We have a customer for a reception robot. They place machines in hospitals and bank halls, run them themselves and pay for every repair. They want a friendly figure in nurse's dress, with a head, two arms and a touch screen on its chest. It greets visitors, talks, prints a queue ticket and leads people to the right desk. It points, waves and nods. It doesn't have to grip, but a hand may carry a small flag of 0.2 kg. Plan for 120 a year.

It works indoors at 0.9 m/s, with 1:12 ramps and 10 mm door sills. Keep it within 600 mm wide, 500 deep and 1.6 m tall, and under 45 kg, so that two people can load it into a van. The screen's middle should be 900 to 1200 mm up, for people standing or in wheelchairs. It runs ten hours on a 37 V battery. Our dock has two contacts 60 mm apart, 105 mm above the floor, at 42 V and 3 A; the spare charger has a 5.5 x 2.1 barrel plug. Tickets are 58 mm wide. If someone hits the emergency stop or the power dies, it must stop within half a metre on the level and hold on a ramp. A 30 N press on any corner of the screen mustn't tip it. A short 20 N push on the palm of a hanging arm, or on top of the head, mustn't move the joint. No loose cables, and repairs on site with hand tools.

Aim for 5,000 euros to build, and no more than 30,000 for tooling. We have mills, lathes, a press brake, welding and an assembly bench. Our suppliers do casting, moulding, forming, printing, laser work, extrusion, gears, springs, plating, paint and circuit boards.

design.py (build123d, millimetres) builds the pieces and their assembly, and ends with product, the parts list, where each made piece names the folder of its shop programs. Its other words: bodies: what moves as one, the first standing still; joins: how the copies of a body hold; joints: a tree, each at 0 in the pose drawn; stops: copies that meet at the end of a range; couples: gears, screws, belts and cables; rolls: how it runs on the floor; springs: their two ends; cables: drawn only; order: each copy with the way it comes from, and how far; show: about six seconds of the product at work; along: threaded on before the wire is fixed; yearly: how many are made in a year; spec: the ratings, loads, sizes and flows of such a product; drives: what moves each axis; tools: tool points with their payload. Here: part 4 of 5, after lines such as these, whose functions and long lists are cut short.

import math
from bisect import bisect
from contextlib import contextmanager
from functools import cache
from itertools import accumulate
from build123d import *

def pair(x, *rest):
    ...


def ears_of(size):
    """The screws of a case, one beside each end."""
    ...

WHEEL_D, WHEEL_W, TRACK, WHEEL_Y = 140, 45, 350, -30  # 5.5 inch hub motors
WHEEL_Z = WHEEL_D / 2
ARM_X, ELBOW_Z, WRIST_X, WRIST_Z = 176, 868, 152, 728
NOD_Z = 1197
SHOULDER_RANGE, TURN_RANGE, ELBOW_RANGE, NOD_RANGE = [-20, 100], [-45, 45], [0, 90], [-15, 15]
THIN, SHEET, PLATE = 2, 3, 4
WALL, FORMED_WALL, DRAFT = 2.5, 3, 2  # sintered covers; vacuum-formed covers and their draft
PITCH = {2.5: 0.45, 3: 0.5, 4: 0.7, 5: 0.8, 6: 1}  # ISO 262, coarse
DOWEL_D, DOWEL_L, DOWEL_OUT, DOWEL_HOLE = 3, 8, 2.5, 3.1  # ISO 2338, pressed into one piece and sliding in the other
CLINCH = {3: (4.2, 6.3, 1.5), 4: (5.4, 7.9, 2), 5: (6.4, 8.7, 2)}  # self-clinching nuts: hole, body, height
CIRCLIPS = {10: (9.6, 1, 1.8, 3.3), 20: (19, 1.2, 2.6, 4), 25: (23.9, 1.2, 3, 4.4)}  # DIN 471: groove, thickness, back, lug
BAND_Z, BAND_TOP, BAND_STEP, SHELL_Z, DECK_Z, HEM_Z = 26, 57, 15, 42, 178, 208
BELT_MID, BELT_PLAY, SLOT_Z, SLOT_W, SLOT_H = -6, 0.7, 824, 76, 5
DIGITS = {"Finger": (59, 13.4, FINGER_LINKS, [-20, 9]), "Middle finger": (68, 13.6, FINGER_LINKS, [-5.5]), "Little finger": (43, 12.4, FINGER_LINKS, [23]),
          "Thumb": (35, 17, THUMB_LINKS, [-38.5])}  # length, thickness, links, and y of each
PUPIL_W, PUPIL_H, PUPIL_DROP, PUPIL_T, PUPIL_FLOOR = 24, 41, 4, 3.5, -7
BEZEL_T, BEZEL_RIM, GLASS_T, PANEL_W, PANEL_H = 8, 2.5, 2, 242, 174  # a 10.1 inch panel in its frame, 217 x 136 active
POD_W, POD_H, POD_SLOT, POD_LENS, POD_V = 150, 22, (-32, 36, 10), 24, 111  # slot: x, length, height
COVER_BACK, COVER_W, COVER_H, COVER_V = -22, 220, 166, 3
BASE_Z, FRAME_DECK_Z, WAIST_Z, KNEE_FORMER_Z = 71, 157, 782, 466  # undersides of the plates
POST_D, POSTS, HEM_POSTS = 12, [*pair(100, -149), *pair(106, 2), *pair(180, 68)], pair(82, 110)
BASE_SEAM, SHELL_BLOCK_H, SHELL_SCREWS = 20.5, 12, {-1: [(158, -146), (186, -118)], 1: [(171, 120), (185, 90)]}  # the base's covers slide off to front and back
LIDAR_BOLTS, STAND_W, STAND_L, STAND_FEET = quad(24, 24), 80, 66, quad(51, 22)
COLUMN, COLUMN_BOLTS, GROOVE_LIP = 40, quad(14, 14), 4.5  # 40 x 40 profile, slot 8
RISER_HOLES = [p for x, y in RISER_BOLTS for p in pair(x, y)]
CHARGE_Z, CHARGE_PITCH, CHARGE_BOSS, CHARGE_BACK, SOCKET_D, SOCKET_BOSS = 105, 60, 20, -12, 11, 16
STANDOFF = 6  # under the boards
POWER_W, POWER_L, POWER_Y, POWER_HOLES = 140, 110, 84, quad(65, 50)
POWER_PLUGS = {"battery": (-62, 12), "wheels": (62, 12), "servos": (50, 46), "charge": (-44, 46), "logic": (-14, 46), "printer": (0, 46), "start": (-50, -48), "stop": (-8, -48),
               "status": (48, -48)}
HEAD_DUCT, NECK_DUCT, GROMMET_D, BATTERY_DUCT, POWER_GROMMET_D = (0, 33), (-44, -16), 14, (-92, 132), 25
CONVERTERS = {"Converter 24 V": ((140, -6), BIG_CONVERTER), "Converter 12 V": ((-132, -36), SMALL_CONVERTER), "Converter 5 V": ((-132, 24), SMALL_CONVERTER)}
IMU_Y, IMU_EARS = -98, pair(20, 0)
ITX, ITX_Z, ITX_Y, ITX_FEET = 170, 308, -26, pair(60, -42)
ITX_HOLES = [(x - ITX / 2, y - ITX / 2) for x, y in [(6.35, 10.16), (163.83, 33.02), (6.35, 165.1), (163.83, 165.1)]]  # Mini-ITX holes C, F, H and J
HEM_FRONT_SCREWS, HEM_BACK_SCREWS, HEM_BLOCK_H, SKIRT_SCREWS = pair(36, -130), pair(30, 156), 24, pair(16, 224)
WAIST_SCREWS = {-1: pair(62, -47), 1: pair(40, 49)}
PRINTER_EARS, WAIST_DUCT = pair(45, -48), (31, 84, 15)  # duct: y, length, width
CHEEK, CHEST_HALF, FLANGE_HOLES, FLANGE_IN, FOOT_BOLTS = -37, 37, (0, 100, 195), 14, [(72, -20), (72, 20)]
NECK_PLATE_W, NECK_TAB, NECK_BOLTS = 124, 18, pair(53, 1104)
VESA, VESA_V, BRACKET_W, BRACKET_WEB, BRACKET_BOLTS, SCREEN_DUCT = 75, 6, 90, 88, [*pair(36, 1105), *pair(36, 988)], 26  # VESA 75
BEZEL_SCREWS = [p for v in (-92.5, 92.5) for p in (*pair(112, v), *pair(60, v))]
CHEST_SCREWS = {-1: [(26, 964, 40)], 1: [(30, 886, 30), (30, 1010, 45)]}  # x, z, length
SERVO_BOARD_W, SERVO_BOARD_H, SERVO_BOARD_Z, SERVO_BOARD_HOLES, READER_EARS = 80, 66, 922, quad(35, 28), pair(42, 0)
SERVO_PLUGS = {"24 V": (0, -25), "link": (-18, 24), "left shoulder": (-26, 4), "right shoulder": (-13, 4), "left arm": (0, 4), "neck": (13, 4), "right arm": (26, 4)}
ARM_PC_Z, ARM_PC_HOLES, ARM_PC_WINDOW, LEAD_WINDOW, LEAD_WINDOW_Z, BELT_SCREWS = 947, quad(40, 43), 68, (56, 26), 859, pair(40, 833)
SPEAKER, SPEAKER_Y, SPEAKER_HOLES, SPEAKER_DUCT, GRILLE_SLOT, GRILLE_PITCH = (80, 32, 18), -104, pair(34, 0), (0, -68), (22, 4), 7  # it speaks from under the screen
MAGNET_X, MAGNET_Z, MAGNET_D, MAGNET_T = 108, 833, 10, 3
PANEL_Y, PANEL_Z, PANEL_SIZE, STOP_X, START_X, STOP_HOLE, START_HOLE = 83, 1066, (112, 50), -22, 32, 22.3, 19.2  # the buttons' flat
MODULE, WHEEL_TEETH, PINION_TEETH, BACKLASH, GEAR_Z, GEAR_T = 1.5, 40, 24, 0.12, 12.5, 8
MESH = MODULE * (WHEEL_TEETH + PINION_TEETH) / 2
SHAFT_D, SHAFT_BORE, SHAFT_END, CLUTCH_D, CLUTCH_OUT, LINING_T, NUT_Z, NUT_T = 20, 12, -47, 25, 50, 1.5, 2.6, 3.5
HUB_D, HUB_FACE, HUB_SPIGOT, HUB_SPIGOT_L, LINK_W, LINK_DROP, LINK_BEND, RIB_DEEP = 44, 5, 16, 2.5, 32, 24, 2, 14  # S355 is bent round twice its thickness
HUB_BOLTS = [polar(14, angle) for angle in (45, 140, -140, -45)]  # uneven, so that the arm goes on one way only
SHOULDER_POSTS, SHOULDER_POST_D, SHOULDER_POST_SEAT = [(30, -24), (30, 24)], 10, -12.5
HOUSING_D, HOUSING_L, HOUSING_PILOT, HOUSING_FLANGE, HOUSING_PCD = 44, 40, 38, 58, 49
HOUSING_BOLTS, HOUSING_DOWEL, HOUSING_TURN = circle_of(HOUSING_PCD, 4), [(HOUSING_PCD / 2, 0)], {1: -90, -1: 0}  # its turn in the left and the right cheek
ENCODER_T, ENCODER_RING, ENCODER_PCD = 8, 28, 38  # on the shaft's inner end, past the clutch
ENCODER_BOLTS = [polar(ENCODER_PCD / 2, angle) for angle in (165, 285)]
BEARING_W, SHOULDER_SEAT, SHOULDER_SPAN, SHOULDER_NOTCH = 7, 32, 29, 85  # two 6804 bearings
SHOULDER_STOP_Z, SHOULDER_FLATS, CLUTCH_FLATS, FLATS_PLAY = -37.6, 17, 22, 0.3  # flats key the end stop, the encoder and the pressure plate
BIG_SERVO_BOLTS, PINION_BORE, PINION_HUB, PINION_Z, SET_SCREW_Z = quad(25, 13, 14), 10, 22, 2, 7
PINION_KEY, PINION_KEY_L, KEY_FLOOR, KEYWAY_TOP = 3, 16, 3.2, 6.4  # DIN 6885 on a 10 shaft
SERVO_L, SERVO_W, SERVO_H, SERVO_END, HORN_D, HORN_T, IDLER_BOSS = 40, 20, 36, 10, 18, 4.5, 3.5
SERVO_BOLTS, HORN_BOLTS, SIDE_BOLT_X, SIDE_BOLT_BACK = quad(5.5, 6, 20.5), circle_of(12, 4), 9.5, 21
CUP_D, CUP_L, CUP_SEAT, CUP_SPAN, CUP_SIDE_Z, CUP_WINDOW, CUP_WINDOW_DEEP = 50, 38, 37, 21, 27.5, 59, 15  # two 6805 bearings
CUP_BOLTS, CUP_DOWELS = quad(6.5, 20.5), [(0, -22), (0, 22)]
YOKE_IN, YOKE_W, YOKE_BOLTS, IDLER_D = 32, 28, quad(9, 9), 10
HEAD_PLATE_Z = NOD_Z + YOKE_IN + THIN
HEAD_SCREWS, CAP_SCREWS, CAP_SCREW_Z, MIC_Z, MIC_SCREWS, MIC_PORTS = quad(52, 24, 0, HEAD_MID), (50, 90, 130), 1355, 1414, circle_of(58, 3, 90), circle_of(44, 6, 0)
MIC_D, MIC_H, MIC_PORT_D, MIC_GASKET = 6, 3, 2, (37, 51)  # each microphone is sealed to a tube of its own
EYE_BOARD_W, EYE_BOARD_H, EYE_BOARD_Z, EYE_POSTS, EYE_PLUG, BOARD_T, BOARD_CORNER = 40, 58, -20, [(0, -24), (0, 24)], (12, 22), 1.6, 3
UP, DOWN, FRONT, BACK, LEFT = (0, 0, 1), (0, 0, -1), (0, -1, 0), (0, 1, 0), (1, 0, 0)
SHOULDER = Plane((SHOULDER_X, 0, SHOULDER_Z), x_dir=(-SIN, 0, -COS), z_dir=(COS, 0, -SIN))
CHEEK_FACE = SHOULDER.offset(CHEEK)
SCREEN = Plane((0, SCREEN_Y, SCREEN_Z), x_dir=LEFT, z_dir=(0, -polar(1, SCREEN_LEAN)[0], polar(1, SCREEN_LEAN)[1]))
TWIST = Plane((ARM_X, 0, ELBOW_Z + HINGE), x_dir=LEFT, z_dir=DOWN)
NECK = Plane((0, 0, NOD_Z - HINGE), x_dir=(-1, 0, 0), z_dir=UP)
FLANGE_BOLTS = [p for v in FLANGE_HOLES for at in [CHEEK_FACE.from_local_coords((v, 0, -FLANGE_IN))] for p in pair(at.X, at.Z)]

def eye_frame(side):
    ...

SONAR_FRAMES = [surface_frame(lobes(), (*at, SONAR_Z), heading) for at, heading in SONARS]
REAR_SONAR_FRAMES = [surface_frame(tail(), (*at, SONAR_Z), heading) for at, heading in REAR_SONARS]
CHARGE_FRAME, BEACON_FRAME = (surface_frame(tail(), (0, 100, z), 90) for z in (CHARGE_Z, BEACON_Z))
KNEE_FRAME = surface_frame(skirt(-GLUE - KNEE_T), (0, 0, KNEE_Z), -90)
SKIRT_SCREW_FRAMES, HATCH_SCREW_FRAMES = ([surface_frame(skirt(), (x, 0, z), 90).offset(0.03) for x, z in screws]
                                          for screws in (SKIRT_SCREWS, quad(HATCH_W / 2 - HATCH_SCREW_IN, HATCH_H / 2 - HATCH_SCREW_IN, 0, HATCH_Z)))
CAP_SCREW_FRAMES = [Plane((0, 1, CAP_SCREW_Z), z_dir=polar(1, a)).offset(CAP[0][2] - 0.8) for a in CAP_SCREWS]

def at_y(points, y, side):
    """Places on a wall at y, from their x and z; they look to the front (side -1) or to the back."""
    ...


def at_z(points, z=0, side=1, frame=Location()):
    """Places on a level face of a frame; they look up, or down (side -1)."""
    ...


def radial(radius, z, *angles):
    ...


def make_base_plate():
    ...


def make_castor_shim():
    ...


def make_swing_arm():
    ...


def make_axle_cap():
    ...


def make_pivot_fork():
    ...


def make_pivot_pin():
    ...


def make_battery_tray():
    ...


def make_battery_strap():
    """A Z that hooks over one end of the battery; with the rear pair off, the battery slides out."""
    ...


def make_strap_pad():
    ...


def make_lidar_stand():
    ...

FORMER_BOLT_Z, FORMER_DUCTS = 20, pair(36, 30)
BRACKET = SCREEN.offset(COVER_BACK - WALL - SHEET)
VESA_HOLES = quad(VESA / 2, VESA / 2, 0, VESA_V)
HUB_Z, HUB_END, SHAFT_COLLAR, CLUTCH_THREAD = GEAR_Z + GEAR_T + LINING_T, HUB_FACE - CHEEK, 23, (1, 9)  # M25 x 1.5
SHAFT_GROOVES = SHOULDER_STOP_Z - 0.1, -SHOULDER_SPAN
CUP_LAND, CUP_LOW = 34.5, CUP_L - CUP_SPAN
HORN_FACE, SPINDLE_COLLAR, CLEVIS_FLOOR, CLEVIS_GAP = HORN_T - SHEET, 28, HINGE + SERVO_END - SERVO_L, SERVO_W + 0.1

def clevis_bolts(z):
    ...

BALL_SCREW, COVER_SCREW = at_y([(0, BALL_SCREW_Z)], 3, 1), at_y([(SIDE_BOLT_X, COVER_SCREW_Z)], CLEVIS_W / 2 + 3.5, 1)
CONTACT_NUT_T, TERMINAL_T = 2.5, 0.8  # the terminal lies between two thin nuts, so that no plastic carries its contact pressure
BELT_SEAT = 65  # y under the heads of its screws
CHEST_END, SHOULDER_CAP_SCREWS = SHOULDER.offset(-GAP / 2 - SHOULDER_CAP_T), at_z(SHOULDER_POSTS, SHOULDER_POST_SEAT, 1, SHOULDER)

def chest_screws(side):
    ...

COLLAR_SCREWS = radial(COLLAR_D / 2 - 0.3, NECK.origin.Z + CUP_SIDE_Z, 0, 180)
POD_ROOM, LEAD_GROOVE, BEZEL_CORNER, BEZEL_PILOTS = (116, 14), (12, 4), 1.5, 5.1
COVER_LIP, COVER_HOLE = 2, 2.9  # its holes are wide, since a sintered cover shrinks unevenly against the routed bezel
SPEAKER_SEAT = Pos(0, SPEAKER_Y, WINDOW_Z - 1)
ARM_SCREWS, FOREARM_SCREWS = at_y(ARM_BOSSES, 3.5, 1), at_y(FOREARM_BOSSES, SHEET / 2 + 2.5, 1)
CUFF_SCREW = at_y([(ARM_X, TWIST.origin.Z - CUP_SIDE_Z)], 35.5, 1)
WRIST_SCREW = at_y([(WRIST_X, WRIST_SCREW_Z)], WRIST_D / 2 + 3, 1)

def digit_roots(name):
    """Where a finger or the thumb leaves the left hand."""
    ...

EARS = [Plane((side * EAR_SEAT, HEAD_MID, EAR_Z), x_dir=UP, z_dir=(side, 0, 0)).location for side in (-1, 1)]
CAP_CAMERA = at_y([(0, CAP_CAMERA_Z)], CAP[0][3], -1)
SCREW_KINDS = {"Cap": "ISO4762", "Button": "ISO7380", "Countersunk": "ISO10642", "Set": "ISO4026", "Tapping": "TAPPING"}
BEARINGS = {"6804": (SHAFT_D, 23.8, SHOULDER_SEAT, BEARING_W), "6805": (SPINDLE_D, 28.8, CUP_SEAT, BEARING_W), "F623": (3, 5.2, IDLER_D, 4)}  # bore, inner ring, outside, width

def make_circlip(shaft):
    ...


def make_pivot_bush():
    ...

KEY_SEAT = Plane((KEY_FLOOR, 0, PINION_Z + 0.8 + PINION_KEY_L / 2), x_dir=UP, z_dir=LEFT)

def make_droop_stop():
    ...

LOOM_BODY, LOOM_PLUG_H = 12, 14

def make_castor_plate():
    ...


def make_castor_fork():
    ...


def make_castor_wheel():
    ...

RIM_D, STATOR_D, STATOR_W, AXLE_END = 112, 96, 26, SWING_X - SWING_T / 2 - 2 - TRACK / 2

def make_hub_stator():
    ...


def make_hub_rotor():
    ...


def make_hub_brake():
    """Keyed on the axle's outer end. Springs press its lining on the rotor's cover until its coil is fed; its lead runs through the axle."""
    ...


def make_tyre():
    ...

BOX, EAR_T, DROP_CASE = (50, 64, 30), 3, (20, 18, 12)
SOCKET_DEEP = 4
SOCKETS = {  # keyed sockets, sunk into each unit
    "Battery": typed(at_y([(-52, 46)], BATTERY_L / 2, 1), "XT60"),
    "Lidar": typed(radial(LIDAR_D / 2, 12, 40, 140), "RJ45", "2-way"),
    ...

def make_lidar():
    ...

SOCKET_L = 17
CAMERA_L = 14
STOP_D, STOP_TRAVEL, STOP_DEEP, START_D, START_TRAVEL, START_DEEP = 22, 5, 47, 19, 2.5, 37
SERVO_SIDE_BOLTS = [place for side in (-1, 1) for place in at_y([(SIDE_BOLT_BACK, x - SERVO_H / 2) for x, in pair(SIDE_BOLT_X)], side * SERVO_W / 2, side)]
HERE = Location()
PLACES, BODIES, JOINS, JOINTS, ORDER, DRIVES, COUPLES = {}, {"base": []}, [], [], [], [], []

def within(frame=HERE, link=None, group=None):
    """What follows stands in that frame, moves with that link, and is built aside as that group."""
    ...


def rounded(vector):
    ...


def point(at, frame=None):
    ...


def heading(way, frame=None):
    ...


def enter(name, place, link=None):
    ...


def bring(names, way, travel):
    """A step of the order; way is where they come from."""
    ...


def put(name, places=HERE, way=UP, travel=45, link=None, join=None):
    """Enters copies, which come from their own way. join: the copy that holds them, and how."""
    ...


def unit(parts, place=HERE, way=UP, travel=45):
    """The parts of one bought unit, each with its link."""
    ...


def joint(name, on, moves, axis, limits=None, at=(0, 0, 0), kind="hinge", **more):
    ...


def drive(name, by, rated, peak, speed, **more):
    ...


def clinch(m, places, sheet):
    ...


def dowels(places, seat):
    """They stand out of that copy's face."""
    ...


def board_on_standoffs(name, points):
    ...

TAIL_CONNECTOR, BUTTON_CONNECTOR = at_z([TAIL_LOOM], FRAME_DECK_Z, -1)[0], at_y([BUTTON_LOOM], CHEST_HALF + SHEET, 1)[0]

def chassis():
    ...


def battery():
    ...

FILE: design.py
def base_covers():
    with within(group="base shell"):
        shell = put("Base shell")
        put("Front band", way=UP, travel=200, join=(shell, "glue"))
        put("Sonar", SONAR_FRAMES, DOWN, 20, join=(shell, "glue"))
        for side in ("Left", "Right"):
            put(f"{side} shell block", way=DOWN, travel=60, join=(shell, "glue"))
    bring("@base shell", FRONT, 240)
    with within(group="tail cover"):
        shell = put("Tail cover")
        put("Rear band", way=BACK, travel=250, join=(shell, "glue"))
        for side in ("Left", "Right"):
            put(f"{side} tail block", way=DOWN, travel=60, join=(shell, "glue"))
        with within(CHARGE_FRAME):
            put("Charge block", CHARGE_FRAME.location.inverse(), -CHARGE_FRAME.z_dir, 20, join=(shell, "glue"))
            put("Charge contact", at_z(pair(CHARGE_PITCH / 2, 0)))
            studs = at_z(pair(CHARGE_PITCH / 2, 0), CHARGE_BACK, -1)
            put("Contact nut", studs, travel=15)
            put("Ring terminal", [place * Pos(Z=CONTACT_NUT_T) * Rot(Z=180) for place in studs], travel=15)
            put("Contact nut", [place * Pos(Z=CONTACT_NUT_T + TERMINAL_T) for place in studs], travel=15)
            put("Charge socket")
            put("Socket nut", at_z([(0, 0)], CHARGE_BACK, -1), travel=15)
        put("Sonar", REAR_SONAR_FRAMES, DOWN, 20, join=(shell, "glue"))
        put("Dock receiver", BEACON_FRAME, join=(shell, "glue"))
    put("Loom plug", TAIL_CONNECTOR, travel=12)
    bring("@tail cover", BACK, 240)
    put("Button screw M4x16", at_z([p for x, y in SHELL_SCREWS[-1] + SHELL_SCREWS[1] for p in pair(x, y)], BASE_Z - SHELL_BLOCK_H, -1))


def skirt_and_electrics():
    top = HEM_Z + SHEET
    with within(group="skirt front"):
        front = put("Skirt front")
        put("Hem block", way=BACK, join=(front, "glue"))
        put("Front waist block", way=BACK, join=(front, "glue"))
        put("Knee strap front", way=FRONT, travel=80, join=(front, "glue"))
        put("Knee sensor", KNEE_FRAME, join=(front, "glue"))
    with within(group="hem"):
        put("Hem plate", Pos(Z=HEM_Z))
        put("Power grommet", Pos(*BATTERY_DUCT, HEM_Z))
        put("Computer plate", Pos(Z=top))
        put("Button screw M3x6", at_z(ITX_FEET, top + SHEET))
        with within(at_y([(0, ITX_Z)], ITX_Y, -1)[0]):
            board_on_standoffs("Navigation computer", ITX_HOLES)
        with within(Pos(0, POWER_Y, top)):
            board_on_standoffs("Power board", POWER_HOLES)
        for name, ((x, y), size) in CONVERTERS.items():
            put(name, Pos(x, y, top) * Rot(Z=0 if x > 0 else 180))
            put("Button screw M3x6", at_z(ears_of(size), top + EAR_T, 1, Pos(x, y)))
        put("Attitude sensor", Pos(0, IMU_Y, top))
        put("Button screw M3x6", at_z(IMU_EARS, top + EAR_T, 1, Pos(0, IMU_Y)))
        put("Hem pad")
        bring("@skirt front", FRONT, 160)
        put("Tapping screw 2.9x13", at_z(HEM_FRONT_SCREWS + HEM_BACK_SCREWS, HEM_Z, -1))
    bring("@hem", UP, 620)
    put("Button screw M5x8", at_z(RISER_HOLES, top))
    put("Button screw M6x12", at_z(HEM_POSTS, top))
    put("Knee former", Pos(Z=KNEE_FORMER_Z), BACK, 120)
    put("Cap screw M6x12", radial(COLUMN / 2 + SHEET, KNEE_FORMER_Z + FORMER_BOLT_Z, 90))
    with within(group="skirt back"):
        back = put("Skirt back")
        put("Back waist block", way=FRONT, join=(back, "glue"))
        put("Hatch frame", way=FRONT, join=(back, "glue"))
        put("Knee strap back", way=BACK, travel=80, join=(back, "glue"))
    bring("@skirt back", BACK, 220)
    put("Tapping screw 2.9x13", SKIRT_SCREW_FRAMES)


def hatch():
    """It goes on last, when all leads are plugged into the power board."""
    put("Hatch", way=BACK)
    put("Tapping screw 2.9x9.5", HATCH_SCREW_FRAMES)


def bearing(size, place, link, pressed_into=None):
    rings = unit({f"Bearing {size} inner": link, f"Bearing {size} outer": None}, place, travel=5 * BEARINGS[size][3])
    if pressed_into:
        JOINS.append([rings[1], pressed_into, "press"])


def shoulder(side, k):
    arm, pinion = f"{side} shoulder", f"{side} pinion"
    with within(group=f"{side} clutch", link=arm):
        put("Shoulder shaft")
        put("Clutch lining", Pos(Z=GEAR_Z + GEAR_T), DOWN, 70)
        wheel = put("Shoulder wheel", Pos(Z=GEAR_Z) * Rot(Z=180 / WHEEL_TEETH), DOWN, 70)
        put("Clutch lining", Pos(Z=GEAR_Z - LINING_T), DOWN, 70)
        put("Pressure plate", Pos(Z=GEAR_Z - LINING_T - THIN), DOWN, 70)
        put("Disc spring", Pos(Z=NUT_Z + NUT_T), DOWN, 70)
        put("Clutch nut", Pos(Z=NUT_Z), DOWN, 70)
    turn = Rot(Z=HOUSING_TURN[k])
    with within(turn, group=f"{side} housing"):
        dowels(at_z(HOUSING_DOWEL, -SHEET), put("Shoulder housing"))
    with within(group=f"{side} cheek"):
        cheek = put("Cheek")
        clinch(3, at_z(SHOULDER_POSTS, -SHEET, -1), cheek)
        clinch(5, at_z(FOOT_BOLTS, WAIST_Z + PLATE + SHEET, 1, CHEEK_FACE.location.inverse()), cheek)
        clinch(4, [place for way in (-1, 1) for place in at_y([(v, -FLANGE_IN) for v in FLANGE_HOLES], way * (CHEST_HALF - SHEET), -way)], cheek)
        bring(f"@{side} housing", DOWN, 45)
        put("Button screw M4x8", at_z(HOUSING_BOLTS))
        bearing("6804", Pos(Z=-BEARING_W), arm)
        bearing("6804", at_z([(0, 0)], BEARING_W - SHOULDER_SPAN, -1)[0], arm)
        bring(f"@{side} clutch", UP, 70)
        put("Circlip 20", at_z([(0, 0)], -SHOULDER_SPAN, -1), travel=20, link=arm)
        put("Shoulder stop", Pos(Z=SHOULDER_STOP_Z), DOWN, 20, link=arm)
        put("Circlip 20", at_z([(0, 0)], SHAFT_GROOVES[0], -1), travel=20, link=arm)
        with within(Pos(Z=-HOUSING_L)):
            bring([enter("Encoder stator", turn), enter("Encoder rotor", HERE, arm)], DOWN, 20)
            put("Button screw M3x16", at_z(ENCODER_BOLTS, -ENCODER_T, -1, turn))
        with within(Pos(MESH, 0)):
            motor = unit({"Shoulder servo": None, "Shoulder servo shaft": pinion}, Pos(Z=-SHEET), DOWN)
            put("Cap screw M3x8", at_z(BIG_SERVO_BOLTS))
            put("Pinion key", KEY_SEAT, travel=8, link=pinion)
            gear = put("Shoulder pinion", link=pinion)
            put("Set screw M4x5", radial(KEY_FLOOR + PINION_KEY + 5, SET_SCREW_Z, 0), link=pinion)
            joint(pinion, "base", pinion, (0, 0, -k))
    joint(arm, "base", arm, (0, 0, -k), SHOULDER_RANGE)
    COUPLES.append({"follows": pinion, "drive": arm, "ratio": -WHEEL_TEETH / PINION_TEETH, "between": [gear, wheel]})
    drive(arm, motor, 5, 8.5, 60)  # the peak is the servo's current limit, under the clutch's; the encoder on the shaft sees a slip


def turntable(name, on, rating):
    """A bus servo under the plate turns a hollow spindle, which two bearings carry in a cup."""
    motor = unit({"Bus servo": None, "Servo horn": name}, Pos(Z=-SHEET), DOWN)
    put("Countersunk screw M3x8", at_z(SERVO_BOLTS))
    put("Spindle stop", Pos(Z=HORN_FACE), link=name)
    put("Cap screw M2.5x8", at_z(HORN_BOLTS, HORN_FACE + PLATE), link=name)
    with within(group=f"{name} cup"):
        cup = put("Bearing cup")
        dowels(at_z(CUP_DOWELS, 0, -1), cup)
        bearing("6805", at_z([(0, 0)], CUP_LOW + BEARING_W, -1)[0], name, cup)
        put("Bearing spacer", Pos(Z=CUP_LOW + BEARING_W), link=name)
        bearing("6805", Pos(Z=CUP_L - BEARING_W), name, cup)
        put("Spindle", link=name)
        put("Circlip 25", at_z([(0, 0)], CUP_LOW, -1), travel=30, link=name)
    bring(f"@{name} cup", UP, 20)
    put("Cap screw M3x8", at_z(CUP_BOLTS, -SHEET, -1))
    joint(name, on, name, UP, TURN_RANGE)
    drive(name, motor, *rating)


def ball_housing(name, on, rating):
    """The same servo, bolted into the spindle's clevis and covered by two half balls."""
    with within(link=on):
        motor = unit({"Bus servo": None, "Servo horn": name}, Plane((SERVO_H / 2, 0, 0), x_dir=DOWN, z_dir=LEFT), (-1, 0, 0))
        put("Button screw M3x10", clevis_bolts(-SIDE_BOLT_BACK))
        put("Ball back", way=BACK)
        put("Button screw M3x8", COVER_SCREW)
        put("Ball front", way=FRONT)
        put("Tapping screw 2.9x13", BALL_SCREW)
    drive(name, motor, *rating)


def yoke(name, on, limits):
    with within(link=name):
        with within(group=f"{name} yoke"):
            fork = put("Yoke")
            clinch(3, at_z(YOKE_BOLTS, YOKE_IN, -1), fork)
        bring(f"@{name} yoke", UP, 60)
        with within(Plane((SERVO_H / 2, 0, 0), x_dir=DOWN, z_dir=LEFT)):
            put("Cap screw M2.5x6", at_z(HORN_BOLTS, HORN_T + THIN), travel=12)
            bearing("F623", at_z([(0, 0)], -SERVO_H - IDLER_BOSS, -1)[0], on, fork)
            put("Button screw M3x8", at_z([(0, 0)], -SERVO_H - IDLER_BOSS - BEARINGS["F623"][3], -1), travel=12, link=on)
    joint(name, on, name, LEFT, limits)


SIDES, BUS_TORQUE = {"left": 1, "right": -1}, (2.5, 5)
TURNED = {k: Rot(Z=90 - 90 * k) for k in (1, -1)}  # the right side's metal is the left's, turned round
NOD = Pos(Z=NOD_Z)
FRONT_PLATE, BACK_PLATE = (at_y([(0, 0)], y, -1)[0] for y in (-CHEST_HALF, CHEST_HALF + SHEET))


def chest_frame():
    face, shelf = CHEST_HALF + SHEET, WAIST_Z + PLATE
    with within(group="chest frame"):
        put("Waist plate", Pos(Z=WAIST_Z))
        for side, k in SIDES.items():
            with within(TURNED[k] * CHEEK_FACE.location):
                shoulder(side, k)
            bring(f"@{side} cheek", UP, 30)
            put("Button screw M5x10", at_z(FOOT_BOLTS, WAIST_Z, -1, TURNED[k]))
    bring("@chest frame", UP, 45)
    put("Button screw M6x16", at_z(COLUMN_BOLTS, shelf))
    put("Tapping screw 2.9x13", at_z(WAIST_SCREWS[-1] + WAIST_SCREWS[1], shelf))
    put("Printer", Pos(Z=shelf), travel=400)
    put("Button screw M3x6", at_z(PRINTER_EARS, shelf + EAR_T))
    with within(group="front plate"):
        clinch(4, at_y([p for x, z, _ in CHEST_SCREWS[-1] for p in pair(x, z)], -CHEST_HALF, 1), put("Front plate", FRONT_PLATE))
        with within(at_y([(0, SERVO_BOARD_Z)], -CHEST_HALF, 1)[0] * Rot(Z=180)):
            board_on_standoffs("Servo board", SERVO_BOARD_HOLES)
        with within(at_y([(0, SERVO_BOARD_Z)], -face, -1)[0]):
            put("Card reader")
            put("Button screw M3x6", at_z(READER_EARS, EAR_T))
    bring("@front plate", FRONT, 45)
    put("Button screw M4x8", at_y(FLANGE_BOLTS, -face, -1))
    with within(group="neck"):
        clinch(4, [place for way in (-1, 1) for place in at_y(NECK_BOLTS, way * (CHEST_HALF - SHEET), -way)], put("Neck plate", Pos(NECK.origin)))
        put("Grommet", Pos(*NECK_DUCT, NECK.origin.Z - SHEET))
        with within(NECK):
            turntable("neck", "base", (*BUS_TORQUE, 60))
        with within(NOD):
            ball_housing("nod", "neck", (*BUS_TORQUE, 45))
        put("Collar", travel=110)
        put("Cap screw M3x12", COLLAR_SCREWS)
    bring("@neck", UP, 70)
    put("Button screw M4x8", at_y(NECK_BOLTS, -face, -1))


def chest_covers():
    face = CHEST_HALF + SHEET
    with within(group="chest front"):
        front = put("Chest front")
        put("Chest pad", way=BACK, join=(front, "glue"))
    bring("@chest front", FRONT, 90)
    for place, length in chest_screws(-1):
        put(f"Button screw M4x{length}", place)
    with within(SCREEN, group="bezel"):
        bezel = put("Screen bezel")
        tape = put("Screen tape", Pos(Z=-GLASS_T), join=(bezel, "glue"))
        put("Display", join=(tape, "glue"))
        put("Face camera", Pos(0, POD_V), DOWN, join=(bezel, "glue"))
    with within(group="shroud"):
        put("Screen shroud")
        put("Speaker", SPEAKER_SEAT, BACK, 80)
        put("Button screw M3x6", at_z(SPEAKER_HOLES, -WALL, -1, SPEAKER_SEAT))
    with within(group="screen"):
        clinch(4, at_y(BRACKET_BOLTS, -face - SHEET, -1) + at_z(VESA_HOLES, 0, -1, BRACKET), put("Screen bracket"))
        bring("@shroud", FRONT, 120)
        with within(SCREEN):
            put("Screen cover")
            put("Button screw M4x10", at_z(VESA_HOLES, COVER_BACK + WALL))
            bring("@bezel", UP, 30)
            put("Tapping screw 2.2x6.5", at_z(BEZEL_SCREWS, -BEZEL_T - COVER_LIP, -1), travel=12)
    bring("@screen", FRONT, 60)
    put("Button screw M4x8", at_y(BRACKET_BOLTS, -CHEST_HALF, 1))
    with within(group="back plate"):
        plate = put("Back plate", BACK_PLATE)
        clinch(4, at_y([p for x, z, _ in CHEST_SCREWS[1] for p in pair(x, z)] + BELT_SCREWS, CHEST_HALF, -1), plate)
        put("Loom socket", BUTTON_CONNECTOR, travel=20, join=(plate, "snap"))
        with within(at_y([(0, ARM_PC_Z)], CHEST_HALF, -1)[0]):  # its sockets look back through the plate, and are plugged when that is on
            board_on_standoffs("Interaction computer", ARM_PC_HOLES)
    ORDER.append({"put": ["@back plate"], "path": [[0, 0, 10], [0, 100, 0]]})
    put("Button screw M4x8", at_y(FLANGE_BOLTS[2:] + NECK_BOLTS, face, 1))
    put("Loom plug", BUTTON_CONNECTOR, travel=12)
    with within(group="chest back"):
        back = put("Chest back")
        put("Lower back pad", way=FRONT, join=(back, "glue"))
        put("Upper back pad", way=FRONT, join=(back, "glue"))
        with within(at_y([(STOP_X, PANEL_Z)], PANEL_Y, 1)[0]):
            unit({"Stop body": None, "Stop head": "stop"})
            put("Stop nut", at_z([(0, 0)], -FORMED_WALL, -1))
            put("Stop contacts", way=DOWN)
            joint("stop", "base", "stop", DOWN, [0, STOP_TRAVEL], kind="slide")
        with within(at_y([(START_X, PANEL_Z)], PANEL_Y, 1)[0]):
            unit({"Start body": None, "Start button": "start"})
            put("Start nut", at_z([(0, 0)], -FORMED_WALL, -1))
            joint("start", "base", "start", DOWN, [0, START_TRAVEL], kind="slide")
    bring("@chest back", BACK, 90)
    for place, length in chest_screws(1):
        put(f"Button screw M4x{length}", place)
    put("Shoulder cap", list(TURNED.values()), SHOULDER.z_dir, 45)
    put("Cap screw M3x30", [turn * place for turn in TURNED.values() for place in SHOULDER_CAP_SCREWS])
    put("Epaulet", list(TURNED.values()), travel=20, join=(front, "glue"))
    magnets = {}
    for name, side in (("Belt back", 1), ("Belt front", -1)):
        with within(group=name.lower()):
            half = put(name)
            magnets[side] = [put("Magnet", place, DOWN, 10, join=(half, "glue")) for place in at_y(pair(MAGNET_X, MAGNET_Z), BELT_MID, side)]
        bring(f"@{name.lower()}", (0, side, 0), 90)
    put("Button screw M4x30", at_y(BELT_SCREWS, BELT_SEAT, 1))
    JOINS.extend([a, b, "magnet"] for a, b in zip(*magnets.values()))


def arm(side, k):
    upper, twist, elbow = (f"{side} {name}" for name in ("shoulder", "twist", "elbow"))
    hinge = Pos(k * ARM_X, 0, ELBOW_Z) * Rot(Y=180)
    own = lambda places: [Pos((k - 1) * place.position.X, 0, 0) * place for place in places]
    with within(link=upper):
        with within(TURNED[k], group=f"{side} link"):
            put("Link rib", [at_y([(0, 0)], y, -1)[0] for y in (LINK_W / 2, THIN - LINK_W / 2)], LEFT, 20, join=(put("Arm link"), "weld"))
        with within(group=f"{side} arm"):
            bring(f"@{side} link", UP, 45)
            with within(TURNED[k] * TWIST.location):
                turntable(twist, upper, (*BUS_TORQUE, 90))
            with within(hinge):
                ball_housing(elbow, twist, (*BUS_TORQUE, 90))
        bring(f"@{side} arm", heading(SHOULDER.z_dir, TURNED[k]), 45)
        put("Cap screw M4x10", at_z(HUB_BOLTS, HUB_FACE + SHEET, 1, TURNED[k] * SHOULDER.location))
        put(f"{side.title()} arm front", way=FRONT, travel=50)
        put(f"{side.title()} arm back", way=BACK, travel=50)
        put("Tapping screw 2.9x13", own(ARM_SCREWS), travel=60)
        put("Cuff", Pos(k * ARM_X, 0, 0), DOWN, 110)
        put("Button screw M3x16", own(CUFF_SCREW))
    with within(hinge):
        yoke(elbow, twist, ELBOW_RANGE)
    with within(link=elbow):
        put("Forearm link", TURNED[k], DOWN, 20)
        put("Button screw M3x8", at_z([(ARM_X + x, y) for x, y in YOKE_BOLTS if y < 0], ELBOW_Z - YOKE_IN - THIN - SHEET, -1, TURNED[k]), travel=12)
        put(f"{side.title()} forearm back", way=BACK)
        with within(group=f"{side} hand"):
            hand = put(f"{side.title()} hand")
            for name in DIGITS:
                put(name, [place * TURNED[k] for place in own(digit_roots(name))], DOWN, 12, join=(hand, "glue"))
        bring(f"@{side} hand", FRONT, 70)
        put(f"{side.title()} forearm front", way=FRONT)
        put("Tapping screw 2.9x13", own(FOREARM_SCREWS + WRIST_SCREW))


def head():
    with within(NOD):
        yoke("nod", "neck", NOD_RANGE)
    with within(link="nod"):
        put("Head plate", Pos(Z=HEAD_PLATE_Z))
        put("Grommet", Pos(*HEAD_DUCT, HEAD_PLATE_Z))
        put("Button screw M3x8", at_z(YOKE_BOLTS, HEAD_PLATE_Z + SHEET))
        with within(group="face"):
            face = put("Face shell")
            for k in (-1, 1):
                with within(eye_frame(k)):
                    eye = put("Eye", way=DOWN, travel=20, join=(face, "glue"))
                    put("Pupil", Pos(0, -PUPIL_DROP, PUPIL_FLOOR), join=(eye, "glue"))
                    put("Eye board", Pos(Z=EYE_BOARD_Z - BOARD_T), DOWN, 12)
                    put("Tapping screw 2.2x6.5", at_z(EYE_POSTS, EYE_BOARD_Z - BOARD_T, -1), travel=12)
        bring("@face", FRONT, 100)
        discs = [put("Ear disc", place, heading(BACK, place.inverse()), 45, join=(face, "glue")) for place in EARS]
        put("Rear head", way=BACK, travel=100)
        put("Tapping screw 2.9x9.5", at_z(HEAD_SCREWS, HEAD_PLATE_Z + SHEET))
        for place, disc in zip(EARS, discs):
            put("Ear ring", place, join=(disc, "glue"))
        with within(Pos(0, 2, MIC_Z), group="microphones"):
            put("Microphone gasket", Pos(Z=MIC_H), join=(put("Microphone array"), "glue"))
        with within(group="cap"):
            cap = put("Cap")
            put("Cap camera", CAP_CAMERA, join=(cap, "glue"))
            bring("@microphones", DOWN, 80)
            put("Tapping screw 2.2x6.5", at_z(MIC_SCREWS, MIC_Z - BOARD_T, -1, Pos(0, 2)))
        bring("@cap", UP, 45)
        put("Tapping screw 2.9x9.5", CAP_SCREW_FRAMES)


def copies(name, piece):
    return [place * piece for place in PLACES[name]]


chassis()
skirt_and_electrics()
battery()
base_covers()
chest_frame()
chest_covers()
arm("left", 1)
arm("right", -1)
head()
hatch()


# ---------------------------------------------------------------- harness
# Battery, 37 V 20.8 Ah -> 20 A fuse -> main relay (coil through the start button) -> two drive relays in series (each coil through one contact of the stop button), all on the power board.
# The drive relays hold themselves. After a stop they stay open until the sensor controller, on a reset at the screen, precharges the drive rail through 10 ohms; a live barrel plug keeps them open.
# The power board's status lead tells the sensor controller the voltage between and after the drive relays (a welded contact bars the reset), at the dock and at the socket.
# Dock contacts and barrel socket, 42 V 3 A -> the tail's connector -> diodes and a 5 A fuse -> battery.
# After the main relay, through an inrush limiter: converter 12 V 15 A -> lidar, navigation computer (attitude sensor; sensor controller with seven sonars, two drop sensors, knee sensor and
#   dock receiver) and interaction computer (display, face camera, card reader, speaker, microphone array with cap camera and eyes); converter 5 V 5 A -> printer.
# The display has three leads from the interaction computer: HDMI, 12 V 0.5 A, and USB for its touch panel and the face camera.
# After the drive relays: 37 V 15 A -> wheel driver (CAN from the navigation computer) -> hub motors, with their Hall sensors, encoders and brakes in the same cable;
#   converter 24 V 20 A -> servo board -> both shoulder servos, each with its shaft's encoder, and three chains of two bus servos (twist and elbow, neck and nod), 5 A each.
# The wheel driver's two brake outputs, 24 V 0.4 A, hold the brakes off. With the stop, the main switch, a fuse or a flat battery they close: 2 x 2.5 N m stop the robot from 1 m/s in 0.3 m,
#   and hold 71 N, twice the pull of a 1:12 ramp.
# Every servo has its own driver and encoder, and hangs on the servo board's RS-485 bus from the interaction computer; the idle bus is biased, and a TVS array guards it at its outlets.
# The servos have no brake, and nothing has a fan.
# Plugs, and the sleeves and ties that hold the harness at each plate and along the column, are left undrawn
CABLES = []


def end(name, place, copy=1):
    """Where a cable meets a copy: its link, and a place whose z points along the cable."""
    return next(link for link, names in BODIES.items() if f"{name}-{copy}" in names), PLACES[name][copy - 1] * place


def socket(name, k=0, copy=1):
    return end(name, SOCKETS["Knee sensor" if name == "Dock receiver" else name][k][0] * Pos(Z=-SOCKET_DEEP), copy)


def power(plug):
    return end("Power board", Pos(*POWER_PLUGS[plug], BOARD_T))


def loom(half, x, copy):
    """A way of a cover's connector, on its plug or its socket."""
    return end(f"Loom {half}", at_z([(x, 0)], *((LOOM_PLUG_H, 1) if half == "plug" else (-LOOM_BODY, -1)))[0], copy)


def servo_bus(plug):
    return end("Servo board", Pos(*SERVO_PLUGS[plug], BOARD_T))


def cable(d, colour, start, finish, *way):
    """The way lists points; a link's name among them holds for those after it."""
    link, stops = start[0], [[start[0], start[1].position]]
    for item in way:
        if isinstance(item, str):
            link = item
        else:
            stops.append([link, Vector(item)])
    stops.append([finish[0], finish[1].position])
    turns = [((b[1] - a[1]).normalized() + (c[1] - b[1]).normalized()).normalized() for a, b, c in zip(stops, stops[1:], stops[2:])]
    ways = [heading(UP, start[1]), *turns, heading(DOWN, finish[1])]
    CABLES.append({"d": d, "finish": f"{colour} plastic", "through": [[link, rounded(at), rounded(along)] for (link, at), along in zip(stops, ways)]})


def through_deck(x, y):
    return [(x, y, FRAME_DECK_Z - 2), (x, y, FRAME_DECK_Z + 12), (x, y, HEM_Z - 8), (x, y, HEM_Z + 8)]


def up_the_column(x, y, lane):
    return [(x, y, KNEE_FORMER_Z - 30), (x, y, KNEE_FORMER_Z + 30), (lane, WAIST_DUCT[0] - 1, WAIST_Z - 30), (lane, WAIST_DUCT[0] - 1, WAIST_Z + 30)]


def from_below(x):
    """Out through the back plate's lower window, and up under the pad."""
    return [(x, CHEST_HALF, LEAD_WINDOW_Z), (x, CHEST_HALF + 11, CHEST_SCREWS[1][0][1])]


def from_above(x):
    return [(x, CHEST_HALF - 4, PANEL_Z - 22), (x, CHEST_HALF + 12, PANEL_Z - 30), (x, CHEST_HALF + 11, CHEST_SCREWS[1][1][1] - 8)]


def base_harness():
    control, navigation = lambda k: socket("Sensor controller", k), lambda k: socket("Navigation computer", k)
    axle, (x, y) = lambda n: end("Hub stator", at_z([(0, 0)], AXLE_END + 8, -1)[0], n), BATTERY_DUCT
    cable(6, "red", socket("Battery"), power("battery"), (-56, 198, 138), (-68, 182, 168), (x + 3, y + 2, HEM_Z - 10), (x + 3, y + 2, HEM_Z + 16), (-76, 110, 254))
    cable(6, "red", socket("Wheel driver"), power("wheels"), (72, -44, 130), (67, -8, 136), *through_deck(65, 15)[1:], (63, 56, 266))
    cable(3, "grey", socket("Wheel driver", 1), navigation(4), (92, -70, 138), (70, -18, 140), *through_deck(66, 1), (86, 0, 262), (108, -22, 286))
    cable(6, "black", axle(1), socket("Wheel driver", 2), (119, WHEEL_Y, WHEEL_Z), "base", (98, -26, 96), (100, -46, 128))
    cable(6, "black", axle(2), socket("Wheel driver", 3), (-119, WHEEL_Y, WHEEL_Z), "base", (-96, -29, 92), (-60, -28, 136), (0, -28, 146), (50, -40, 146), (70, -74, 134))
    cable(4, "blue", socket("Lidar"), navigation(3), (50, -22, 136), *through_deck(54, 6)[1:], (80, 0, 252), (110, -20, 269))
    cable(3, "yellow", socket("Lidar", 1), socket("Converter 12 V", 3), (-50, -22, 136), *through_deck(-53, 6)[1:], (-80, -4, 254), (-102, -38, 264))
    cable(4, "grey", control(0), navigation(0), (-92, -46, 132), (-72, -16, 140), *through_deck(-66, 1), (-84, 0, 252), (-106, -20, 269))
    cable(3, "grey", control(1), socket("Knee sensor"), (-74, -48, 130), (-68, -10, 138), *through_deck(-67, 8)[1:], *up_the_column(-43, 26, 0)[:2], (-30, -10, 512), (-10, -32, 496))
    cable(4, "grey", control(2), loom("socket", -8, 1), (-90, -50, 138), (-68, -4, 140), *through_deck(-66, 18)[:2], (-86, 50, 190), (-120, 96, 194))
    cable(4, "grey", control(3), power("status"), (-70, -50, 134), (-60, -8, 138), *through_deck(-58, 14)[1:], (-30, 30, 250), (26, 34, 254))
    for n, k, *way in [(1, 11, (-14, -138, 104), (-58, -126, 128)), (2, 9, (154, -134, 120), (126, -136, 136), (0, -132, 140), (-58, -114, 132)), (3, 10, (-154, -134, 120), (-124, -130, 132)),
                       (4, 7, (230, -42, 114), (204, -92, 138), (152, -128, 147), (0, -130, 148), (-60, -110, 140)), (5, 4, (-230, -42, 114), (-200, -88, 136), (-150, -98, 142), (-116, -90, 130))]:
        cable(3, "grey", socket("Sonar", 0, n), control(k), *way)
    for n, k, *way in [(1, 8, (-72, -148, 124), (-94, -124, 136)), (2, 6, (48, -144, 124), (0, -138, 130), (-70, -128, 142), (-94, -110, 140))]:
        cable(3, "grey", socket("Drop sensor", 0, n), control(k), *way)
    # The tail's leads have a loop, so that it can be drawn back by a hand's width and unplugged.
    tail_leads = [(3, "red", end("Ring terminal", at_y([(0, 2.4)], 20, 1)[0], 1), (10, 196, 150)), (3, "black", end("Ring terminal", at_y([(0, 2.4)], 20, 1)[0], 2), (-40, 198, 152)),
                  (3, "red", end("Charge socket", at_z([(0, 0)], -SOCKET_L - 4, -1)[0]), (-10, 192, 120), (-30, 190, 152)), (2.5, "grey", socket("Dock receiver"), (-16, 190, 140)),
                  (2.5, "grey", socket("Sonar", 0, 6), (60, 190, 116), (20, 188, 156)), (2.5, "grey", socket("Sonar", 0, 7), (-64, 190, 116))]
    for k, (d, colour, start, *way) in enumerate(tail_leads):
        lane = 4 * k - 10
        cable(d, colour, start, loom("plug", lane, 1), *way, (-76, 190, 142 + lane / 2), (-112, 166, 118 + lane), (-150 + lane, 110, 98), (-140 + lane, 74, 98), (-124 + lane, 100, 112))
    cable(5, "red", loom("socket", 6, 1), power("charge"), (x - 4, y - 2, HEM_Z - 12), (x - 4, y - 2, HEM_Z + 16), (-68, 124, 250))
    cable(4, "red", power("logic"), socket("Converter 12 V"), (-36, 98, 266), (-100, 6, 272))
    cable(4, "red", power("printer"), socket("Converter 5 V"), (-22, 106, 260), (-92, 58, 264))
    cable(5, "red", power("servos"), socket("Converter 24 V"), (62, 98, 262), (102, 30, 276))
    cable(4, "yellow", socket("Converter 12 V", 2), navigation(1), (-112, -44, 268))
    cable(3, "grey", socket("Attitude sensor"), navigation(5), (30, -94, 256), (96, -72, 290), (106, -50, 306))

def chest_harness():
    arm_pc = lambda k: socket("Interaction computer", k)
    cable(4, "yellow", socket("Converter 12 V", 1), arm_pc(2), (-114, -30, 280), (-94, 4, 340), *up_the_column(-30, 26, -24), (0, 26, 836), *from_below(18), (20, 52, 914))
    cable(4, "yellow", socket("Converter 5 V", 1), socket("Printer"), (-100, 28, 300), *up_the_column(-36, 37, -30), (-20, 28, 832))
    cable(6, "red", socket("Converter 24 V", 1), servo_bus("24 V"), (112, -12, 284), (94, 8, 340), *up_the_column(41, 33, 30), (18, 24, 868))
    cable(4, "blue", socket("Navigation computer", 2), arm_pc(0), (-104, -24, 322), (-40, 34, 360), *up_the_column(30, 26, 22), (-4, 26, 838), *from_below(-18), (-20, 52, 914))
    cable(4, "yellow", power("stop"), loom("socket", -6, 2), (10, 38, 320), *up_the_column(37, 23, 37), (34, 14, 900), (30, 8, 1004))
    cable(3, "red", power("start"), loom("socket", 6, 2), (-40, 40, 320), *up_the_column(-29, 35, -36), (-34, 16, 870), (-10, 6, 920), (38, 4, 1000))
    button_leads = [(3, "yellow", end("Stop contacts", at_z([(5 * k, y)], 2 - STOP_DEEP, -1)[0]), aside) for k in (-1, 1) for y, aside in ((14, 0), (-14, 5))]  # two to each contact
    button_leads += [(2, "red", end("Start body", at_z([(4.75 * k, 0)], -START_DEEP, -1)[0]), 0) for k in (-1, 1)]
    for k, (d, colour, start, aside) in enumerate(button_leads):
        way = 4 * k - 10
        cable(d, colour, start, loom("plug", way, 2), (start[1].position.X + aside, 16, 1056 + 2 * aside), (4 + way, 0, 1022), (18 + way, 20, 1038), (26 + way, 40, 1045), (32 + way, 61, 1039))
    cable(3, "grey", socket("Printer", 1), arm_pc(1), (10, 24, 844), *from_below(0), (0, 52, 914))
    cable(3, "grey", socket("Card reader"), arm_pc(3), (2, -46, 886), (0, -30, 870), (-6, 12, 864), *from_below(-9), (-14, 56, 930))
    cable(3, "grey", servo_bus("link"), arm_pc(5), (16, -4, 930), (12, 14, 880), *from_below(9), (14, 56, 930))
    for colour, x in (("red", -1), ("black", 1)):
        link, place = arm_pc(4)
        cable(1.4, colour, end("Speaker", at_y([(x, SPEAKER[2] / 2)], SPEAKER[1] / 2, 1)[0]), (link, place * Pos(X=x)), (x, SPEAKER_DUCT[1], 1000), (x, -56, 1022), (x, -38, 1030), *from_above(7 + x),
              (6 + x, 56, 964))
    for k, (d, colour, n, lane, z, y) in enumerate([(4, "black", 7, 0, 1042, 52), (2.5, "yellow", 10, 11, 1050, 58), (3, "grey", 9, -10, 1036, 58)]):  # its 12 V, and the USB of touch and camera
        link, place = socket("Display", k)
        cable(d, colour, (link, place), arm_pc(n), (place * Pos(Z=27)).position, (lane / 3, -40, z), *from_above(lane), (lane, y, 980))
    cable(1, "orange", end("Face camera", at_y([(0, -5)], 0.5 - POD_ROOM[1] / 2, -1)[0]), socket("Display", 3), *(SCREEN.from_local_coords((0, v, z)) for v, z in ((92, -6.6), (82, -6.8))))
    for n, (side, k) in enumerate(SIDES.items(), 1):
        mirror_x = lambda *points: [(k * x, y, z) for x, y, z in points]
        cable(4, "black", servo_bus(f"{side} shoulder"), socket("Shoulder servo", 0, n), *mirror_x((36, 0, 950)))
        cable(3, "black", socket("Shoulder servo", 1, n), socket("Encoder stator", 0, n), *mirror_x((42, -6, 1074)))
        bore = mirror_x(*(CHEEK_FACE.from_local_coords((0, 0, z)) for z in (SHAFT_END - 4, 0, HUB_END + 6)))
        cable(3, "black", servo_bus(f"{side} arm"), socket("Bus servo", 1, 2 * n + 1), *mirror_x((22, 0, 960), (34, 14, 1050), (44, 6, 1096)), bore[0], f"{side} shoulder", *bore[1:],
              *mirror_x((176, 0, 1060), (196, 0, 1022)))
        cable(2.5, "black", socket("Bus servo", 0, 2 * n + 1), socket("Bus servo", 2, 2 * n + 2), *mirror_x((189, 9, 995), (192, 19, 980), (195, 24, 946), (192, 13, 935)), f"{side} twist",
              *mirror_x((185, 0, 935), (176, 0, 924)))


def head_harness():
    x, y = NECK_DUCT
    into_spindle = lambda d: [(x + d, y, 1104), (x + d, y, 1122), (-37, -9 + d, 1131), (-24, -2 + d, 1131), "neck", (-11, d, 1131), (0, d, 1143)]
    out_of_ball = lambda d: [NOD.position + Vector(d, across, up) for across, up in ((4, -37), (13.5, -28), (16, -12), (22, -2), (32, 7))]
    array = lambda k: socket("Microphone array", k)
    cable(3, "black", servo_bus("neck"), socket("Bus servo"), (-10, -2, 956), (-10, -6, 1040))
    cable(2.5, "black", socket("Bus servo", 1), socket("Bus servo", 2, 2), (-30, -8, 1066), *into_spindle(2.5))
    for d, colour, k, n, aside, lane in ((2.5, "grey", 8, 0, -2.5, 14), (1.5, "red", 6, 4, 0, -6)):  # its data and its supply
        cable(d, colour, socket("Interaction computer", k), array(n), (lane, 52, 980), *from_above(lane)[::-1], (-30, 0, 1056), *into_spindle(aside), *out_of_ball(aside + 1.2), "nod",
              (*HEAD_DUCT, HEAD_PLATE_Z - 4), (*HEAD_DUCT, HEAD_PLATE_Z + 14))
    cable(2, "grey", array(1), end("Cap camera", at_z([(0, 0)], -CAMERA_L, -1)[0]), (0, -24, 1372))
    for n in (1, 2):
        for colour, pin in (("red", -1), ("black", 1)):
            link, place = array(n + 1)
            cable(1.2, colour, (link, place * Pos(X=1.2 * pin)), end("Eye board", at_z([(EYE_PLUG[0] + pin, EYE_PLUG[1])], 0, -1)[0], n), (18 * (2 * n - 3) + pin, -10, 1320))


base_harness()
chest_harness()
head_harness()


# ---------------------------------------------------------------- parts list
WHITE, PINK, DARK, BLACK = "#f4f4f2 paint", "#ee86cf paint", "#3a3a3e paint", "black plastic"
MADE = {
    ("mild steel S235", "zinc steel"): ["Base plate", "Castor shim", "Battery tray", "Battery strap", "Deck plate", "Riser", "Hem plate", "Waist plate", "Pressure plate", "Yoke", "Forearm link"],
    ("structural steel S355", "zinc steel"): ["Arm link", "Link rib", "Shoulder stop", "Spindle stop"],
    ("free-cutting steel 11SMnPb30", "zinc steel"): ["Deck post", "Hem post"],
    ("steel C45", "blackened steel"): ["Pivot pin", "Shoulder shaft", "Shoulder wheel", "Shoulder pinion"],
    ("spring steel", "blackened steel"): ["Wheel spring"],
    ("aluminium 5052-H32", "aluminium"): ["Lidar stand", "Computer plate", "Knee former", "Cheek", "Front plate", "Back plate", "Neck plate", "Screen bracket", "Head plate"],
    ("aluminium 6061-T6", "aluminium"): ["Swing arm", "Axle cap", "Pivot fork", "Shoulder housing", "Bearing cup", "Bearing spacer", "Spindle"],
    ("aluminium 6063-T6", "aluminium"): ["Column"],
    ("phosphor bronze", "bronze"): ["Clutch lining"],
    ("brass C360", "nickel"): ["Charge contact"],
    ("acetal (POM)", BLACK): ["Spring guide"],
    ("foam", "black foam"): ["Strap pad", "Screen tape", "Microphone gasket"],
    ("FR4", "green plastic"): ["Power board", "Servo board", "Eye board"],
    ("ABS", WHITE): ["Base shell", "Tail cover", "Skirt front", "Skirt back", "Chest front", "Chest back", "Screen bezel"],
    ("ABS", PINK): ["Front band", "Rear band"],
    ("PA12", "white plastic"): ["Charge block", "Hem block", "Hem pad", "Hatch frame", "Front waist block", "Back waist block", "Chest pad", "Lower back pad", "Upper back pad",
                                *(f"{side} {cover} block" for side in ("Left", "Right") for cover in ("shell", "tail"))],
    ("PA12", WHITE): ["Hatch", "Collar", "Screen cover", "Screen shroud", "Ball front", "Ball back", "Face shell", "Rear head", "Ear disc", *DIGITS,
                      *(f"{side} {part}" for side in ("Left", "Right") for part in ("arm front", "arm back", "forearm front", "forearm back", "hand"))],
    ("PA12", PINK): ["Knee strap front", "Knee strap back", "Belt front", "Belt back", "Epaulet", "Cuff", "Ear ring", "Cap"],
    ("PA12", DARK): ["Shoulder cap"],
    ("resin", "#b4f0f0 plastic"): ["Eye"],
    ("resin", BLACK): ["Pupil"]}


def threads(places, m, depth, male=False, pitch=None):
    return [{"male": male, "d": m, "pitch": pitch or PITCH[m], "from": point((0, 0, 0), place), "to": point((0, 0, -depth), place)} for place in places]


def bought(name, material, finish, grams, *tapped):
    return {"bought": name, "material": material, "finish": finish, "grams": grams, **({"threads": sum(tapped, [])} if tapped else {})}


def axial(m, top, length, male=False, pitch=None):
    return threads([Pos(Z=top)], m, length, male, pitch)


CASTOR = "swivel castor, top plate 60 x 60, 50 x 20 rubber, 40 kg"
HUB_MOTOR = "brushless hub motor 5.5 inch, 36 V 150 W, 3 N m, Hall sensors and 1024-count encoder, with spring-applied brake 2.5 N m, 24 V 10 W"
SHOULDER_SERVO = "servo 24 V 3 A, metal gears 180:1, 3.2 N m, 7.2 N m peak, keyed 10 mm shaft, 12-bit magnetic encoder, RS-485"
BUS_SERVO = "brushless bus servo 24 V 2.3 A, steel gears 345:1, 2.5 N m, 5 N m peak, current limit, absolute encoder, RS-485"
ENCODER = "hollow-shaft absolute encoder 44 x 8, bore 20 with flats, 14 bit, 24 V, RS-485"
LOOM = "latching connector pair, 12 ways at 4.2 mm, 9 A, snap-in panel socket and plug"
STOP, START = "emergency stop switch for a 22 mm hole, 40 mm mushroom, twist release, 2 NC, 3 A", "latching push button switch for a 19 mm hole, 5 A"
IDLER = "flanged ball bearing F623ZZ, 3 x 10 x 4"
BOUGHT = {
    "Castor plate": bought(CASTOR, "zinc steel", "zinc steel", 86),
    "Castor fork": bought(CASTOR, "zinc steel", "zinc steel", 93),
    "Castor wheel": bought(CASTOR, "rubber", "#303030 rubber", 33),
    "Hub stator": bought(HUB_MOTOR, "steel", "steel", 1400),
    "Hub rotor": bought(HUB_MOTOR, "aluminium", "black paint", 1100),
    "Tyre": bought(HUB_MOTOR, "rubber", "black rubber", 300),
    "Hub brake": bought(HUB_MOTOR, "steel", "blackened steel", 350),
    "Pivot bush": bought("flanged plain bush 10 x 12 x 7, flange 18, plastic", "filled pa6 with solid lubricant", "dark grey plastic", 0.56),
    "Droop stop": {"bought": "FOOT 12x5"},
    "Slot nut": bought("T-slot nut for profile, slot 8, M6, drop-in with ball, steel", "mild steel", "zinc steel", 13.8, axial(6, 1.2, 7.6)),
    "Battery": bought("lithium-ion battery pack 37 V 20.8 Ah, 10S8P, with protection board and thermistor", "ABS", "blue plastic", 4600),
    "Lidar": bought("laser scanner 905 nm, 270 degrees, 20 m, Ethernet, 12 V 4 W", "aluminium", BLACK, 400, threads(at_z(LIDAR_BOLTS, 0, -1), 4, 8)),
    "Wheel driver": bought("two-channel hub motor driver 36 V, 2 x 15 A, two brake outputs 24 V 1 A, CAN", "aluminium", "black paint", 180),
    "Sensor controller": bought("sensor controller, 8 ultrasonic channels, 8 analogue inputs, 2 outputs, USB 5 V 1 W", "ABS", BLACK, 70),
    "Sonar": bought("ultrasonic range module 40 kHz 5 V, two transducers in rubber sleeves", "rubber", BLACK, 22),
    "Knee sensor": bought("infrared presence sensor 5 V, in a rubber sleeve", "rubber", BLACK, 10),
    "Dock receiver": bought("infrared docking beacon receiver 5 V, in a rubber sleeve", "rubber", BLACK, 10),
    "Drop sensor": bought("infrared distance sensor 5 V, 20 to 300 mm", "ABS", BLACK, 6),
    "Loom socket": bought(LOOM, "pa6", "white plastic", 4),
    "Loom plug": bought(LOOM, "pa6", "white plastic", 6),
    "Charge socket": bought("DC barrel socket, panel 5.5 x 2.1, M11, 48 V 5 A", "brass", "nickel", 6, axial(SOCKET_D, 0, SOCKET_L, True, 0.75)),
    "Socket nut": bought("thin panel nut M11x0.75, hexagon 14, 2 thick, brass", "brass", "nickel", 1.3, axial(SOCKET_D, 2, 2, pitch=0.75)),
    "Ring terminal": bought("ring terminal M5, 1.5 mm2, tinned copper", "copper", "tin", 1),
    "Grommet": bought("rubber push-in grommet for a 14 mm hole in 3 mm sheet, bore 10", "rubber", "black rubber", 1.2),
    "Power grommet": bought("rubber push-in grommet for a 25 mm hole in 3 mm sheet, bore 19", "rubber", "black rubber", 3),
    "Contact nut": {"bought": "ISO4035 M5"},
    "Converter 24 V": bought("DC converter 36 V to 24 V 20 A", "aluminium", "aluminium", 300),
    "Converter 12 V": bought("DC converter 36 V to 12 V 15 A", "aluminium", "aluminium", 120),
    "Converter 5 V": bought("DC converter 36 V to 5 V 5 A", "aluminium", "aluminium", 100),
    "Attitude sensor": bought("nine-axis attitude sensor, USB 5 V", "aluminium", "black paint", 20),
    "Navigation computer": bought("Mini-ITX computer board with heat sink and 32 GB disk, 12 V 15 W", "FR4", "green plastic", 480),
    "Interaction computer": bought("ARM computer board with heat sink, 4 GB, 32 GB, Wi-Fi, amplifier, 12 V 8 W", "FR4", "green plastic", 110),
    "Printer": bought("thermal printer module for 58 mm paper, 5 V 2 A, with its roll", "ABS", BLACK, 220),
    "Card reader": bought("contactless identity card reader, USB 5 V", "ABS", BLACK, 40),
    "Speaker": bought("loudspeaker in a closed box 80 x 32 x 18, 4 ohm 3 W", "ABS", BLACK, 44, threads(at_z(SPEAKER_HOLES, 0, -1), 3, 6)),
    "Display": bought("touch display 10.1 inch, 1920 x 1200, with cover glass and driver, 12 V 6 W", "glass", "#14141c plastic", 510),
    "Face camera": bought("camera bar with infrared lamp, USB 5 V", "ABS", BLACK, 12),
    "Cap camera": bought("barrel camera 10 mm, USB 5 V", "aluminium", BLACK, 4),
    "Microphone array": bought("six-microphone array with USB hub, 5 V", "FR4", "green plastic", 22),
    "Stop body": bought(STOP, "pa6", "yellow plastic", 14, axial(STOP_D, -0.5, 12.5, True, 1.5)),
    "Stop head": bought(STOP, "pa6", "red plastic", 14),
    "Stop nut": bought(STOP, "pa6", "grey plastic", 4, axial(STOP_D, 6, 6, pitch=1.5)),
    "Stop contacts": bought(STOP, "pa6", "grey plastic", 28),
    "Start body": bought(START, "stainless steel 304", "stainless steel", 21.6, axial(START_D, 0, 16, True, 1)),
    "Start button": bought(START, "stainless steel 304", "stainless steel", 3.6),
    "Start nut": bought(START, "nickel brass", "nickel", 4.2, axial(START_D, 3, 3, pitch=1)),
    "Shoulder servo": bought(SHOULDER_SERVO, "aluminium", "black paint", 240, threads(at_z(BIG_SERVO_BOLTS), 3, 7)),
    "Shoulder servo shaft": bought(SHOULDER_SERVO, "steel", "steel", 20),
    "Encoder stator": bought(ENCODER, "aluminium", "black paint", 16),
    "Encoder rotor": bought(ENCODER, "aluminium", "aluminium", 6),
    "Bus servo": bought(BUS_SERVO, "aluminium", "black paint", 80, threads(at_z(SERVO_BOLTS) + SERVO_SIDE_BOLTS + at_z([(0, 0)], -SERVO_H - IDLER_BOSS, -1), 3, 6.5)),
    "Servo horn": bought(BUS_SERVO, "aluminium", "aluminium", 4, threads(at_z(HORN_BOLTS, HORN_T), 2.5, HORN_T - 0.3)),
    **{f"Bearing {size} {race}": {"bought": f"BEARING {size}"} for size in ("6804", "6805") for race in ("inner", "outer")},
    "Bearing F623 inner": bought(IDLER, "steel", "steel", 0.5),
    "Bearing F623 outer": bought(IDLER, "steel", "steel", 1.3),
    **{f"Circlip {shaft}": bought(f"shaft circlip DIN 471 {shaft} x {thick}, groove {groove} x {thick + 0.1:g}", "spring steel", "blackened spring steel", grams) | {"flexible": True}
       for (shaft, (groove, thick, *_)), grams in zip(CIRCLIPS.items(), (0.4, 1.3, 1.9))},
    "Disc spring": bought("disc spring DIN 2093 B 50 x 25.4 x 2, free height 3.4", "spring steel", "blackened spring steel", 23),
    "Clutch nut": bought("hex lock nut M25x1.5, 30 across flats, 3.5 high", "brass", "nickel", 9.5, axial(CLUTCH_D, NUT_T, NUT_T, pitch=1.5)),
    "Pinion key": bought("parallel key DIN6885 A 3 x 3 x 16, steel C45", "steel C45", "steel", 1.1),
    "Dowel": {"bought": f"ISO2338 {DOWEL_D}x{DOWEL_L}"},
    **{f"Clinch nut M{m}": {"bought": f"CLINCH M{m}"} for m in CLINCH},
    "Magnet": {"bought": f"MAGNET {MAGNET_D}x{MAGNET_T}"},
    "Board standoff": bought(f"brass hexagon standoff M3, {STANDOFF} long, male and female", "brass", "brass", 1.4, axial(3, 0, 6, True), axial(3, STANDOFF, STANDOFF - 1)),
    **{name: {"bought": f"{SCREW_KINDS[name.split()[0]]} {name.split()[2]}"} for name in PLACES if " screw " in name}}
PIECES = {**{name: {"folder": name.lower().replace(" ", "_"), "material": material, "finish": finish} for (material, finish), names in MADE.items() for name in names}, **BOUGHT}
PIECES["Shoulder shaft"]["threads"] = axial(CLUTCH_D, CLUTCH_THREAD[1], CLUTCH_THREAD[1] - CLUTCH_THREAD[0], True, 1.5)


if __name__ == "__main__":
    assembly = Compound(children=[
        *copies("Base plate", make_base_plate()),  # Base plate
        *copies("Castor plate", make_castor_plate()),  # Castor plate
        *copies("Castor fork", make_castor_fork()),  # Castor fork
        *copies("Castor wheel", make_castor_wheel()),  # Castor wheel
        *copies("Castor shim", make_castor_shim()),  # Castor shim
        *copies("Pivot fork", make_pivot_fork()),  # Pivot fork
        *copies("Droop stop", make_droop_stop()),  # Droop stop
        *copies("Swing arm", make_swing_arm()),  # Swing arm
        *copies("Pivot bush", make_pivot_bush()),  # Pivot bush
        *copies("Hub stator", make_hub_stator()),  # Hub stator
        *copies("Hub rotor", make_hub_rotor()),  # Hub rotor
        *copies("Tyre", make_tyre()),  # Tyre
        *copies("Hub brake", make_hub_brake()),  # Hub brake
        *copies("Axle cap", make_axle_cap()),  # Axle cap
        *copies("Pivot pin", make_pivot_pin()),  # Pivot pin
        *copies("Circlip 10", make_circlip(10)),  # Circlip 10
        *copies("Battery tray", make_battery_tray()),  # Battery tray
        *copies("Battery strap", make_battery_strap()),  # Battery strap
        *copies("Strap pad", make_strap_pad()),  # Strap pad
        *copies("Lidar stand", make_lidar_stand()),  # Lidar stand
        *copies("Lidar", make_lidar()),  # Lidar
